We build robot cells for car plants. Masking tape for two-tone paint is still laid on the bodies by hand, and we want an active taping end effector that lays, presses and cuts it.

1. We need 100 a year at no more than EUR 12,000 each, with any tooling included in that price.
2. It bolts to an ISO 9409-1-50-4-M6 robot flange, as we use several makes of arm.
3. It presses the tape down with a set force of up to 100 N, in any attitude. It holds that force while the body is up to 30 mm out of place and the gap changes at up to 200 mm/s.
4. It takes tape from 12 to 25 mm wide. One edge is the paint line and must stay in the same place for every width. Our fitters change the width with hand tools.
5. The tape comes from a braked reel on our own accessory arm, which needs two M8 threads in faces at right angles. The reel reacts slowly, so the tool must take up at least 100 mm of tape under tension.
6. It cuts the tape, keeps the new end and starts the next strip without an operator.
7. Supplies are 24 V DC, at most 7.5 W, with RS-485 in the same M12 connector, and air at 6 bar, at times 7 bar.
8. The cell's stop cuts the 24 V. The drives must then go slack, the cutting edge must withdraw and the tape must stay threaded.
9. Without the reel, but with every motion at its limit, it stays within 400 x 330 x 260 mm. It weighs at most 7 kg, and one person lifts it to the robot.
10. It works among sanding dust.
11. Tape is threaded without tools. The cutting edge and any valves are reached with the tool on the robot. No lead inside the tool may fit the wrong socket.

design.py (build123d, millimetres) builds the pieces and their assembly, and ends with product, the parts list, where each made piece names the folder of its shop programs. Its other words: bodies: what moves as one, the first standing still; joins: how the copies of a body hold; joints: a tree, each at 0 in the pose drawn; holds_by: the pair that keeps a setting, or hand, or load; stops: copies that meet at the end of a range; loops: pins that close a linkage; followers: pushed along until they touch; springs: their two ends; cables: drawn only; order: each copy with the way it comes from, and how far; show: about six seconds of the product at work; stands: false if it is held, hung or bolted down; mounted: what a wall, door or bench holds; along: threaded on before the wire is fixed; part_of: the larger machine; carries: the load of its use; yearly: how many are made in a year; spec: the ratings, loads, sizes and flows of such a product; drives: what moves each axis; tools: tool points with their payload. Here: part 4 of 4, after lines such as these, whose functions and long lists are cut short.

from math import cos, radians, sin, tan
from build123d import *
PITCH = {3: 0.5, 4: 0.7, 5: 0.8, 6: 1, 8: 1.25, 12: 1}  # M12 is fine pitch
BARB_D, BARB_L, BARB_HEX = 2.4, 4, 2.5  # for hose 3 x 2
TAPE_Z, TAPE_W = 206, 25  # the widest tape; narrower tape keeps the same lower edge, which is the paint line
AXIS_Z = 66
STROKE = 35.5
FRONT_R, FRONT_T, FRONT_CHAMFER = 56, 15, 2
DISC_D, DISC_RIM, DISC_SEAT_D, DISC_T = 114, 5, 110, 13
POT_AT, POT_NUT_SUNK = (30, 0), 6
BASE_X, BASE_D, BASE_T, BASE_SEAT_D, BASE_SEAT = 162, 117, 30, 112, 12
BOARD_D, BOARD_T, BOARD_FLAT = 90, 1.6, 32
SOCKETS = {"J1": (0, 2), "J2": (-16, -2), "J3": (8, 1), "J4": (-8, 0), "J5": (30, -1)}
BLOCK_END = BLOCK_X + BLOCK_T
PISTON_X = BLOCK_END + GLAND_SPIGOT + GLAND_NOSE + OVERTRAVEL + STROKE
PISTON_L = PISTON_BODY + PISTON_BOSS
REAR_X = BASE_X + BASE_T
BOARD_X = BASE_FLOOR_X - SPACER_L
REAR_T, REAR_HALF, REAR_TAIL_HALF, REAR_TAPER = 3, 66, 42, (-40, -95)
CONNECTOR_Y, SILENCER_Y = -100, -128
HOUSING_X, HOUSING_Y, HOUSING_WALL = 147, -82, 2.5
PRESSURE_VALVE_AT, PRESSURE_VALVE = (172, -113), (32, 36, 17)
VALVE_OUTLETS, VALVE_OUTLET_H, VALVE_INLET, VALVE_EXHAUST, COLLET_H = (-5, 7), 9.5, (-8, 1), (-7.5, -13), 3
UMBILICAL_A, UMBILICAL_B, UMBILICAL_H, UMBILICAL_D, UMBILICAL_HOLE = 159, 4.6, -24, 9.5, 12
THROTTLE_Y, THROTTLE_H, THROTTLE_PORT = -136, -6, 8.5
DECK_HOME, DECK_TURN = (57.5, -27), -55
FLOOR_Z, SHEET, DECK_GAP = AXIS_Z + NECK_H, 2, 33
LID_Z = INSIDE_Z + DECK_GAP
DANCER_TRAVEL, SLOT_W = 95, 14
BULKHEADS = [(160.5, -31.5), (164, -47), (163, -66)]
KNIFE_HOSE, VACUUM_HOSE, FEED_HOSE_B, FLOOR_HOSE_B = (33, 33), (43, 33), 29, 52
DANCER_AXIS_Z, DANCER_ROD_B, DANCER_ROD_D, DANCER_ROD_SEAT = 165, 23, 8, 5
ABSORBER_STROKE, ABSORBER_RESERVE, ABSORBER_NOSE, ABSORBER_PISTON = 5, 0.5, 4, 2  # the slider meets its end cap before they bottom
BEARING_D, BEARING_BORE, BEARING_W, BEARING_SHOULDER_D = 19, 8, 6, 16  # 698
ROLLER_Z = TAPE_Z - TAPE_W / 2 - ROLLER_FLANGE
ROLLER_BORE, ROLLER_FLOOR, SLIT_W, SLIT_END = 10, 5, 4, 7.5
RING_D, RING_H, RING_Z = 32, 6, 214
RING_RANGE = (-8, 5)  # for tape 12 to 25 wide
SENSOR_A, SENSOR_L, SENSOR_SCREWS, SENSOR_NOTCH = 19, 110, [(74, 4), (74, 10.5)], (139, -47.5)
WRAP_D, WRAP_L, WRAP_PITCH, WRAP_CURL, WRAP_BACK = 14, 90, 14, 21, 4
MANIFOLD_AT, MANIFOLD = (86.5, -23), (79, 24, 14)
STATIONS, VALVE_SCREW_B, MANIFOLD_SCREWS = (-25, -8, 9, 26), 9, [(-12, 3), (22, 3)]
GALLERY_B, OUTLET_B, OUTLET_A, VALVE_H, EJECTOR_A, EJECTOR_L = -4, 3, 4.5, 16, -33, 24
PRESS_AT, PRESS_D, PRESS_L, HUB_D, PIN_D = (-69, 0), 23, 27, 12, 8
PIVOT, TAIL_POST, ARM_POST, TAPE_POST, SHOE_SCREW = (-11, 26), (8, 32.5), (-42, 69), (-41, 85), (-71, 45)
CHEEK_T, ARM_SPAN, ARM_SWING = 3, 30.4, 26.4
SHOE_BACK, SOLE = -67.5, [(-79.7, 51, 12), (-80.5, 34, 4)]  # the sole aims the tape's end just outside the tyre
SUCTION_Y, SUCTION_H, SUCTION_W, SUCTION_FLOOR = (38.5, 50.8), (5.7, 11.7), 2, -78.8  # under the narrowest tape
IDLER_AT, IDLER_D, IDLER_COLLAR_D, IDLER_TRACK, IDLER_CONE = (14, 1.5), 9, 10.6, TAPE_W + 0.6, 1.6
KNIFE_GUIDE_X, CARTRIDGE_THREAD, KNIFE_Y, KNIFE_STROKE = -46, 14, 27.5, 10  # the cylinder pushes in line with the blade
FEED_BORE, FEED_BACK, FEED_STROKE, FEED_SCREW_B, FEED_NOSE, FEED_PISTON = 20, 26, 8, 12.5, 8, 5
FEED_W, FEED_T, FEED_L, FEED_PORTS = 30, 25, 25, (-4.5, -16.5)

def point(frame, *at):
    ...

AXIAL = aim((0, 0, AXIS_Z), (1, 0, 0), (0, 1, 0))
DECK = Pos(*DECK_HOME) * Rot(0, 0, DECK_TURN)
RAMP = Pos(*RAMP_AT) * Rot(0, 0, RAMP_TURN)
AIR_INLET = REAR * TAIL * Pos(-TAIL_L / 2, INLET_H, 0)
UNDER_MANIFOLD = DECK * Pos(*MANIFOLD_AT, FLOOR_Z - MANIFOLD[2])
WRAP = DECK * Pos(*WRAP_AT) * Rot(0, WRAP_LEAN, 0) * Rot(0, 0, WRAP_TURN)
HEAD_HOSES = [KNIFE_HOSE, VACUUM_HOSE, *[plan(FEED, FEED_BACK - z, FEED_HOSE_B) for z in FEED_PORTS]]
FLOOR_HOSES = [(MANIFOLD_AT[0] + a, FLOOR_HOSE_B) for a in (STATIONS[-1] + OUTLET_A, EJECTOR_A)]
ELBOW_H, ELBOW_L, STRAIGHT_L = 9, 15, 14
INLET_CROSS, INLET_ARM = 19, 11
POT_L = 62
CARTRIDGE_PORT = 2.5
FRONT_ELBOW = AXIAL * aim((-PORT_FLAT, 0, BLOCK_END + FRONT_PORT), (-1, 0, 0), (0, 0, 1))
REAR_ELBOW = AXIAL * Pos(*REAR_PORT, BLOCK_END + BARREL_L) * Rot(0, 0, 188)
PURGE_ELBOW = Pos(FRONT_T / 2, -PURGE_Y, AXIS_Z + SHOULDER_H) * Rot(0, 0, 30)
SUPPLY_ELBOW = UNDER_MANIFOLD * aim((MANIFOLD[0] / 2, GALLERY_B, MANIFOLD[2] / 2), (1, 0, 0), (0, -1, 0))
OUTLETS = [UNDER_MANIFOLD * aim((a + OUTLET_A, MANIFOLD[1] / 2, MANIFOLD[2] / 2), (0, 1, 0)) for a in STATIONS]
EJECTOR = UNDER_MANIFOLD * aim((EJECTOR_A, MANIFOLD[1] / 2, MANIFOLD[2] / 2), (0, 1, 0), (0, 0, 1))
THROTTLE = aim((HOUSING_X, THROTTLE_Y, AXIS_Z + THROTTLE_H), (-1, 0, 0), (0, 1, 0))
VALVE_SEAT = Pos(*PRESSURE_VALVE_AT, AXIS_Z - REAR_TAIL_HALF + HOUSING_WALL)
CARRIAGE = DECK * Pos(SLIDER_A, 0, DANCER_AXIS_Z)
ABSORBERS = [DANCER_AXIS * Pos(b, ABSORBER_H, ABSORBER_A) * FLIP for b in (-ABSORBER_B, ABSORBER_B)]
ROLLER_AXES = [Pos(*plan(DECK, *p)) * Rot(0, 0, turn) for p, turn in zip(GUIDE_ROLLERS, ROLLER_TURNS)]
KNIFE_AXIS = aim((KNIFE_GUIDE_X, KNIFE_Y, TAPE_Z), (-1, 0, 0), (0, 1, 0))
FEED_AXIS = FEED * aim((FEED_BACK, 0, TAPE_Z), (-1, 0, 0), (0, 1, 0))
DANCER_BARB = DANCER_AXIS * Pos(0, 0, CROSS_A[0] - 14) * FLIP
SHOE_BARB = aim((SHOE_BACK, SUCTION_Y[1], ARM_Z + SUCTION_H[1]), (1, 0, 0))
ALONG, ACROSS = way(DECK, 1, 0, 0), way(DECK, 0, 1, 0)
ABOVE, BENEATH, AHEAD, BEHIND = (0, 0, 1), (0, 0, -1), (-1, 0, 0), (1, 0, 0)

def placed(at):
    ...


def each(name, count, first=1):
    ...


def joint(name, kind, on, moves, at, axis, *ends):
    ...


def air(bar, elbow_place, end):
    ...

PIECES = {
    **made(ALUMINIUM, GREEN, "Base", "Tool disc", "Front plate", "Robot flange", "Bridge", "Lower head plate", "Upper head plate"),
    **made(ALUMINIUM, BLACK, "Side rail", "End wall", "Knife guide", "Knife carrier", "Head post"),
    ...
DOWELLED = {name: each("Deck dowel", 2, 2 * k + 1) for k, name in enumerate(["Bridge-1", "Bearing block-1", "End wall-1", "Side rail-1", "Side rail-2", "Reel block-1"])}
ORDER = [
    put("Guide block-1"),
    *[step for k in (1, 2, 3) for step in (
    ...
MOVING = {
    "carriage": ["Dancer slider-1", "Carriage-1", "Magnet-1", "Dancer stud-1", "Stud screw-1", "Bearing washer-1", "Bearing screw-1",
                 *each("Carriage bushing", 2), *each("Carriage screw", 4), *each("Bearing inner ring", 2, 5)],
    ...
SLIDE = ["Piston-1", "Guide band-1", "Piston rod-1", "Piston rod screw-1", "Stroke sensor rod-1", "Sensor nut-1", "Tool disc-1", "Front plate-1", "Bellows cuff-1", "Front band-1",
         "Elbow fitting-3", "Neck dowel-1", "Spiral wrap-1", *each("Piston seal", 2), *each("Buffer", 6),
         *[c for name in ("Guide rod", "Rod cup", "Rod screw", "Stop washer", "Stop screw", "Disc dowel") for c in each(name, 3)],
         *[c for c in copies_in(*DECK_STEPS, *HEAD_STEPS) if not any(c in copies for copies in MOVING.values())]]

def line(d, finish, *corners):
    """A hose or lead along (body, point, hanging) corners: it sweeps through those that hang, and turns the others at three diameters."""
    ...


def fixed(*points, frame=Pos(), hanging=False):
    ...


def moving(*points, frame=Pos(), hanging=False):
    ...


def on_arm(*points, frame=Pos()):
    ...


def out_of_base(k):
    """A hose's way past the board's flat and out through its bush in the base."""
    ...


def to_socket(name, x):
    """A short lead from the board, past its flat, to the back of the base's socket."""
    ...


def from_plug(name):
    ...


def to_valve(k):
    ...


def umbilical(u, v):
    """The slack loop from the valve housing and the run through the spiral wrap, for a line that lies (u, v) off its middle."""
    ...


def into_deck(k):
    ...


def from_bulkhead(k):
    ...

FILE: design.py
def to_feed_port(k, z):
    return moving((*HEAD_HOSES[k + 2], z), (*HEAD_HOSES[k + 2], TAPE_Z)) + moving((FEED_W / 2 + BARB_L, 0, FEED_PORTS[k]), frame=FEED_AXIS)


def through_floor(k, z):
    return moving((*FLOOR_HOSES[k], FLOOR_Z - MANIFOLD[2] / 2), (*FLOOR_HOSES[k], z), frame=DECK)


HOSE_Z, VALVE_TOP = 174, VALVE_SEAT.position.Z + PRESSURE_VALVE[2]
POLES = {"J1": -7.5, "J3": -2.5, "J4": 2.5, "J2": 7.5}
BARB_TIP, KNIFE_PORT = (0, 0, BARB_HEX + BARB_L), -KNIFE_STROKE - 15 - CARTRIDGE_PORT
LEAD, HOSE, THIN_HOSE = "black rubber", "#8fd12a plastic", "#6fa8d8 plastic"
VALVE_CORES = [(-5, "brown plastic"), (-7, "blue plastic"), (-9, "white plastic"), (-11, "black plastic"), (-13, "grey plastic")]  # 24 V, 0 V, tension, knife, back

# Supply: 24 V, 1 A from the control cabinet, through the M12 connector and fuse F1; 3.3 V, 0.5 A from U1 on the board.
# The cabinet's stop button cuts the 24 V: all valves vent, the knife springs back, and the idler's clutches keep the tape.
# No two leads end in the same plug at the board: J1, J2 and J4 are JST PH with 4, 6 and 3 pins; J3 and J5 are JST XH with 6 and 3.
# J1 to J4 leave the contact flange through the base's socket and plug.
#   J1  supply and RS-485             from the M12 connector
#   J2  pressure valve, 85 mA         two set points from U4, two pressure signals to U2
#   J3  knife, back and feed valves   42 mA each, switched by Q1 to Q3; tension valve, 42 mA, set point from U4
#       its six cores reach the feed valve; five go on to the back valve, four to the knife valve, three to the tension valve
#       they are crimped to the valves' fixed leads, so that there are no plugs to mix up
#   J4  dancer sensor, 20 mA          signal to U2
#   J5  stroke sensor, 1 mA           wiper to U2
# An accelerometer on the board gives the attitude, so that the slide's weight can be taken off the contact force.
# Air: 6 bar from the inlet to the pressure valve, to the deck's manifold and, throttled, to the bellows; the manifold's ejector gives the shoe its vacuum.
CABLES = [
    *[to_socket(name, x) for name, x in (("J2", 155), ("J4", 152), ("J1", 149), ("J3", 146))],
    line(3, LEAD, *from_plug("J1"), *fixed((169, -84, 73), (169, CONNECTOR_Y, AXIS_Z), (REAR_X - 13, CONNECTOR_Y, AXIS_Z))),
    line(3, LEAD, *from_plug("J2"), *fixed((183, -88, 53), (183, -104, 53), (183, -104, VALVE_TOP))),
    line(4, HOSE, *from_plug("J3"), *fixed((165, -84, 66), (158, -112, 57), (158, -132, 50)), *umbilical(-1.5, 2),
         *moving((133, -54, 135), (135, 0, 126), (MANIFOLD_AT[0] + STATIONS[-1] + 7, 0, 126), frame=DECK)),
    *[line(1.4, core, *moving((a + 3, 32, z), (a + 3, 39, z), (b - 3, 39, z), (b - 3, 32, z), frame=UNDER_MANIFOLD))
      for cores, (a, b) in enumerate(zip(STATIONS, STATIONS[1:]), 3) for z, core in VALVE_CORES[:cores]],
    line(3, LEAD, *from_plug("J4"), *fixed((164, -83, 60), (153.5, -112, 53), (153.5, -132, 46)), *umbilical(-1.5, -2),
         *moving((*SENSOR_NOTCH, 142), (*SENSOR_NOTCH, 160), (SENSOR_A + SENSOR_L, -47, 160), frame=DECK)),
    line(3, LEAD, *fixed((*SOCKETS["J5"], BOARD_X - BOARD_T - 6), (*SOCKETS["J5"], 155), (*POT_AT, 140), (*POT_AT, BLOCK_END + POT_L), frame=AXIAL)),

    line(4, HOSE, *fixed((0, INLET_ARM, -INLET_CROSS), (0, INLET_ARM + 14, -INLET_CROSS), frame=AIR_INLET), *fixed((*VALVE_INLET, 69.5), (*VALVE_INLET, PRESSURE_VALVE[2] + COLLET_H), frame=VALVE_SEAT)),
    line(4, LEAD, *fixed((REAR_X + REAR_T - 18, SILENCER_Y, AXIS_Z), (164.5, SILENCER_Y, AXIS_Z - 3)), *fixed((*VALVE_EXHAUST, PRESSURE_VALVE[2] + COLLET_H), frame=VALVE_SEAT)),
    line(4, HOSE, *fixed((ELBOW_L, 0, ELBOW_H), (72, 0, ELBOW_H), frame=FRONT_ELBOW), *out_of_base(0), *to_valve(0)),
    line(4, HOSE, *fixed((ELBOW_L, 0, ELBOW_H), (ELBOW_L + 7, 0, ELBOW_H), frame=REAR_ELBOW), *out_of_base(1), *to_valve(1)),
    line(4, HOSE, *fixed((0, -INLET_ARM, -INLET_CROSS), (0, -INLET_ARM - 12, -INLET_CROSS), frame=AIR_INLET), *umbilical(2, 0),
         *moving((ELBOW_L + 15, 0, ELBOW_H), (ELBOW_L, 0, ELBOW_H), frame=SUPPLY_ELBOW)),
    line(3, LEAD, *fixed((0, 0, -INLET_CROSS - 8), frame=AIR_INLET), *fixed((154, -124, 72), (153, -112, 79), (153, -102, 72), (154, -112, 63), hanging=True),
         *fixed((HOUSING_X + THROTTLE_PORT, THROTTLE_Y + 4, AXIS_Z + THROTTLE_H))),
    line(4, LEAD, *fixed((0, 0, 13), frame=THROTTLE), *fixed((120, THROTTLE_Y, 58), (107, -127, 43), (97, -108, 36), hanging=True), *moving((104, -66, 100), (72, -57, 108), (50, -38, 124), hanging=True),
         *moving((ELBOW_L + 8, 0, ELBOW_H), (ELBOW_L, 0, ELBOW_H), frame=PURGE_ELBOW, hanging=True)),
    line(UMBILICAL_D, LEAD, *fixed((UMBILICAL_A, 6, AXIS_Z + UMBILICAL_H), frame=DECK), *umbilical(0, 0)[1:7], *moving((2 * WRAP_CURL, 0, 1), frame=WRAP)),  # sleeve round the slack loop
    *[into_deck(k) for k in range(len(BULKHEADS))],
    line(3, THIN_HOSE, *from_bulkhead(0), *moving((46, 71, HOSE_Z), (-52, 71, 159), (-54, 0, DANCER_AXIS_Z), frame=DECK), *moving(BARB_TIP, frame=DANCER_BARB)),
    line(3, LEAD, *from_bulkhead(1), *moving((56, 66.5, HOSE_Z), (-63, 66.5, HOSE_Z), frame=DECK), *moving((*KNIFE_HOSE, HOSE_Z), (*KNIFE_HOSE, TAPE_Z), (20, 44, TAPE_Z)),
         *moving((44 - KNIFE_Y, 0, KNIFE_PORT), (BARB_HEX + BARB_L, 0, KNIFE_PORT), frame=KNIFE_AXIS)),
    line(3, LEAD, *from_bulkhead(2), *moving((-44, 62.5, HOSE_Z), frame=DECK), *to_feed_port(0, HOSE_Z)),
    line(3, LEAD, *moving((0, 0, STRAIGHT_L), frame=OUTLETS[3]), *through_floor(0, HOSE_Z - 5),
         *moving(*[(*p, HOSE_Z - 5) for p in ((62, 52), (28, 62.5), (-35, 62.5))], frame=DECK), *to_feed_port(1, HOSE_Z - 5)),
    line(3, THIN_HOSE, *moving((0, 0, EJECTOR_L), frame=EJECTOR), *through_floor(1, HOSE_Z - 10), *moving((26, 62.5, HOSE_Z - 10), (-58, 62.5, HOSE_Z - 10), frame=DECK),
         *moving((*VACUUM_HOSE, HOSE_Z - 10), (*VACUUM_HOSE, TAPE_Z + 4.5), (16, 43, TAPE_Z + 4.5)), *moving((-6, 46, TAPE_Z + 4.5), hanging=True),
         *on_arm((-32, 56, TAPE_Z), (SHOE_BACK + 15, SUCTION_Y[1], SHOE_BARB.position.Z)), *on_arm(BARB_TIP, frame=SHOE_BARB)),
]

product = {
    "name": "Active taping end effector",
    "yearly": 100,
    "part_of": "robot arm with an ISO 9409-1-50-4-M6 flange",
    "stands": False,
    "mounted": ["Robot flange-1"],
    "pieces": PIECES,
    "bodies": {"base": ["Base-1"], "slide": SLIDE, **MOVING},
    # Glue on bushings and bearings is retaining compound. Fixed threads without a patch, the rod ends among them, get thread locker, which is not listed
    "joins": [
        *[[c, "Guide block-1", "glue"] for c in each("Bushing tube", 3)],
        *[[c, f"Bushing tube-{k % 3 + 1}", "glue"] for k, c in enumerate(each("Ball bushing", 6))],
        *[[c, f"Guide rod-{k % 3 + 1}", "press"] for k, c in enumerate(each("Buffer", 6))],
        *[[c, name, "press"] for name, dowels in DOWELLED.items() for c in dowels],
        *[[c, "Base-1", "press"] for c in each("Base bush", 2)],
        *[[c, "Knife guide-1", "press"] for c in each("Knife bush", 2)],
        *[[c, "Idler-1", "press"] for c in each("Idler clutch", 2)],
        *[[c, "Carriage-1", "glue"] for c in each("Carriage bushing", 2)],
        *[[c, "Tool disc-1", "press"] for c in each("Disc dowel", 3) + each("Rod cup", 3)],
        *[[c, "Dancer roller-1", "glue"] for c in each("Bearing outer ring", 2, 5)],
        # The inserts are knurled and melted in
        *[[c, "Valve housing-1", "press"] for c in each("Housing insert", 2)],
        *[[c, "Corner wall-1", "press"] for c in each("Wall insert", 4)],
        *[[c, "Valve cover-1", "press"] for c in each("Cover insert", 6)],
        *[[c, "Lower head plate-1", "press"] for c in each("Hose bush", 4)],
        ["Breather filter-1", "Base-1", "press"],  # pulled out by hand for cleaning
        ["Base socket-1", "Base-1", "glue"],  # bedded in sealant
        ["Base plug-1", "Base socket-1", "press"],
        ["Flange dowel-1", "Robot flange-1", "press"],
        ["Pivot bush-1", "Lower head plate-1", "press"],
        ["Pivot bush-2", "Upper head plate-1", "press"],
        ["Neck dowel-1", "Front plate-1", "press"],
        ["Neck dowel-2", "Bridge-1", "press"],
        ["Spiral wrap-1", "Valve cover-1", "press"],  # only its end is held: the rest bends with the lines in it
        ["Carrier pin-1", "Knife carrier-1", "glue"],  # cured while it stands in its bushes, so that it runs parallel to the rod
        ["Roller tyre-1", "Roller hub-1", "press"],
        ["Idler pin-1", "Idler knob-1", "press"],
        ["Magnet-1", "Carriage-1", "glue"],
        ["Tape end-1", "Shoe-1", "glue"],  # a strip stuck over the suction groove while the tool is in store
        ["Rear band-1", "Bellows-1", "clamp"],
        ["Front band-1", "Bellows cuff-1", "clamp"],
        ["Bellows cuff-1", "Tool disc-1", "press"],
    ],
    "joints": [
        joint("stroke", "slide", "base", "slide", (BLOCK_END, 0, AXIS_Z), AHEAD, 0, STROKE),
        joint("dancer", "slide", "slide", "carriage", CARRIAGE.position, ALONG, 0, DANCER_TRAVEL),
        *[joint(f"shock absorber {k}", "slide", "slide", f"shock absorber rod {k}", p.position, ALONG, 0, ABSORBER_STROKE) for k, p in enumerate(ABSORBERS, 1)],
        joint("feed", "hinge", "slide", "feed arm", (*PIVOT, TAPE_Z), ABOVE, -ARM_SWING, 0),
        joint("feed rod", "slide", "slide", "feed rod", FEED_AXIS.position, ALONG, 0, FEED_STROKE),
        joint("knife", "slide", "slide", "knife", KNIFE_AXIS.position, AHEAD, 0, KNIFE_STROKE),
        joint("pressure roller", "hinge", "slide", "pressure roller", (*PRESS_AT, TAPE_Z), ABOVE),
        joint("dancer roller", "hinge", "carriage", "dancer roller", (*DECK_HOME, TAPE_Z), ABOVE),
        *[joint(f"guide roller {k}", "hinge", "slide", f"guide roller {k}", point(axis, 0, 0, LID_Z - BEARING_W), ABOVE) for k, axis in enumerate(ROLLER_AXES, 1)],
        joint("idler", "hinge", "feed arm", "idler", point(RAMP, *IDLER_AT, TAPE_Z), ABOVE),
        *[joint(f"edge ring {k}", "slide", f"guide roller {k}", f"edge ring {k}", point(axis, 0, 0, RING_Z), ABOVE, *RING_RANGE) for k, axis in enumerate(ROLLER_AXES, 1)],
        # The range is that of the setting: turned further, the screw comes out. Besides the sprung ring, a nylon patch on its thread locks it
        *[{**joint(f"tape width {k}", "screw", f"guide roller {k}", f"ring screw {k}", point(axis, 0, 0, ROLLER_Z), ABOVE, *[round(360 * end / PITCH[4]) for end in RING_RANGE]),
           "pitch": PITCH[4], "holds_by": [f"Edge ring-{k}", f"Ring screw-{k}"]} for k, axis in enumerate(ROLLER_AXES, 1)],
    ],
    "followers": [
        *[{"joint": f"edge ring {k}", "between": [f"Edge ring-{k}", f"Ring screw-{k}"], "toward": 1} for k in (1, 2)],
        *[{"joint": f"shock absorber {k}", "between": [f"Shock absorber rod-{k}", "Carriage-1"], "toward": -1} for k in (1, 2)],
    ],
    "loops": [{"between": ["feed rod", "feed arm"], "at": placed((*TAIL_POST, TAPE_Z)), "axis": ABOVE, "type": "slot", "along": placed(ACROSS)}],
    "stops": [
        {"joint": "stroke", "at": 0, "between": ["Buffer-1", "Guide block-1"]},
        {"joint": "stroke", "at": STROKE, "between": ["Buffer-4", "Bushing tube-1"]},
        *[{"joint": "dancer", "at": at, "between": ["Dancer slider-1", "Dancer cylinder-1"]} for at in (0, DANCER_TRAVEL)],
        *[{"joint": f"shock absorber {k}", "at": at, "between": [f"Shock absorber rod-{k}", f"Shock absorber-{k}"]} for k in (1, 2) for at in (0, ABSORBER_STROKE)],
        *[{"joint": "knife", "at": at, "between": ["Knife cylinder rod-1", "Knife cylinder-1"]} for at in (0, KNIFE_STROKE)],
        *[{"joint": "feed", "at": at, "between": ["Feed cylinder rod-1", "Feed cylinder-1"]} for at in (-ARM_SWING, 0)],
    ],
    "springs": [
        # Bellows and cuff are one rubber moulding that unfolds with the stroke and gives next to no force
        {"copy": "Bellows-1", "from": ["base", placed((BASE_X + BASE_SEAT, 0, AXIS_Z))], "to": ["slide", placed((FRONT_T + DISC_T, 0, AXIS_Z))]},
        *[{"copy": f"Ring spring-{k}", "from": [f"guide roller {k}", placed(point(axis, 0, 0, ROLLER_Z + ROLLER_FLOOR))], "to": [f"edge ring {k}", placed(point(axis, 0, 0, RING_Z))]}
          for k, axis in enumerate(ROLLER_AXES, 1)],
    ],
    # Peaks are the pistons' areas at 6 bar, less springs and seal friction; the contact force is held to 100 N.
    "drives": [
        {"joint": "stroke", "by": ["Cylinder barrel-1", "Piston-1"], "rated": 100, "peak": 240, "speed": 250},
        {"joint": "dancer", "by": ["Dancer cylinder-1", "Dancer slider-1"], "rated": 30, "peak": 35, "speed": 300},
        {"joint": "feed rod", "by": ["Feed cylinder-1", "Feed cylinder rod-1"], "rated": 130, "peak": 145, "speed": 50},
        {"joint": "knife", "by": ["Knife cylinder-1", "Knife cylinder rod-1"], "rated": 20, "peak": 25, "speed": 300},
    ],
    "tools": [{"on": "Roller pin-1", "at": placed((PRESS_AT[0] - PRESS_D / 2, PRESS_AT[1], TAPE_Z)), "payload_kg": 0}],  # it presses on the work and carries nothing
    "carries": [{"on": ["Roller tyre-1"], "newtons": 100, "way": placed(BEHIND)}],
    "cables": CABLES,
    "order": ORDER,
    # The tape comes off the braked reel beyond the deck's near edge. It rounds guide roller 1 on the head's side, its adhesive on the release coat;
    # then its back runs round the dancer, guide roller 2 and tape post. With the idler out, it is laid over ramp and shoe; the idler goes in on top of it.
    # The robot sets it down square, so that shoe and roller stick the end on, lays with the shoe's side raised 5 degrees, and tips to 30 to cut.
    # The blade stays off the work at both.
    "show": [
        {"move": {"dancer": 90, "guide roller 1": -650, "dancer roller": 300}, "seconds": 0.9},
        {"move": {"stroke": 32}, "seconds": 0.7},
        {"move": {"feed": -ARM_SWING}, "seconds": 0.4},
        {"move": {"stroke": 20, "dancer": 60, "pressure roller": 1130, "idler": -2890, "guide roller 1": -1480, "guide roller 2": 1080, "dancer roller": 1260}, "seconds": 2.2, "steady": True},
        {"move": {"knife": KNIFE_STROKE}, "seconds": 0.3},
        {"move": {"knife": 0}, "seconds": 0.3},
        {"move": {"stroke": 0}, "seconds": 0.7},
        {"move": {"feed": 0, "dancer": 44, "guide roller 2": 1210}, "seconds": 0.5},
    ],
    "spec": {
        "grams": 5500,
        "volts": 24,
        "watts": 7.5,
        "loads": [{"on": "Roller tyre-1", "newtons": 100, "way": placed(BEHIND)}, {"in": "Cylinder barrel-1", "bar": 7}],
        "mates": [["Robot flange-1", "PCD 50"]],
        "flows": [
            {**air(6, REAR_ELBOW, point(AXIAL, 0, 0, PISTON_X + PISTON_L - 8)), "open": {"stroke": 20}},
            air(6, FRONT_ELBOW, point(AXIAL, 0, 9, PISTON_X - 2)),
            air(6, SUPPLY_ELBOW, point(UNDER_MANIFOLD, STATIONS[0] + OUTLET_A, GALLERY_B, MANIFOLD[2] / 2)),
        ],
    },
}
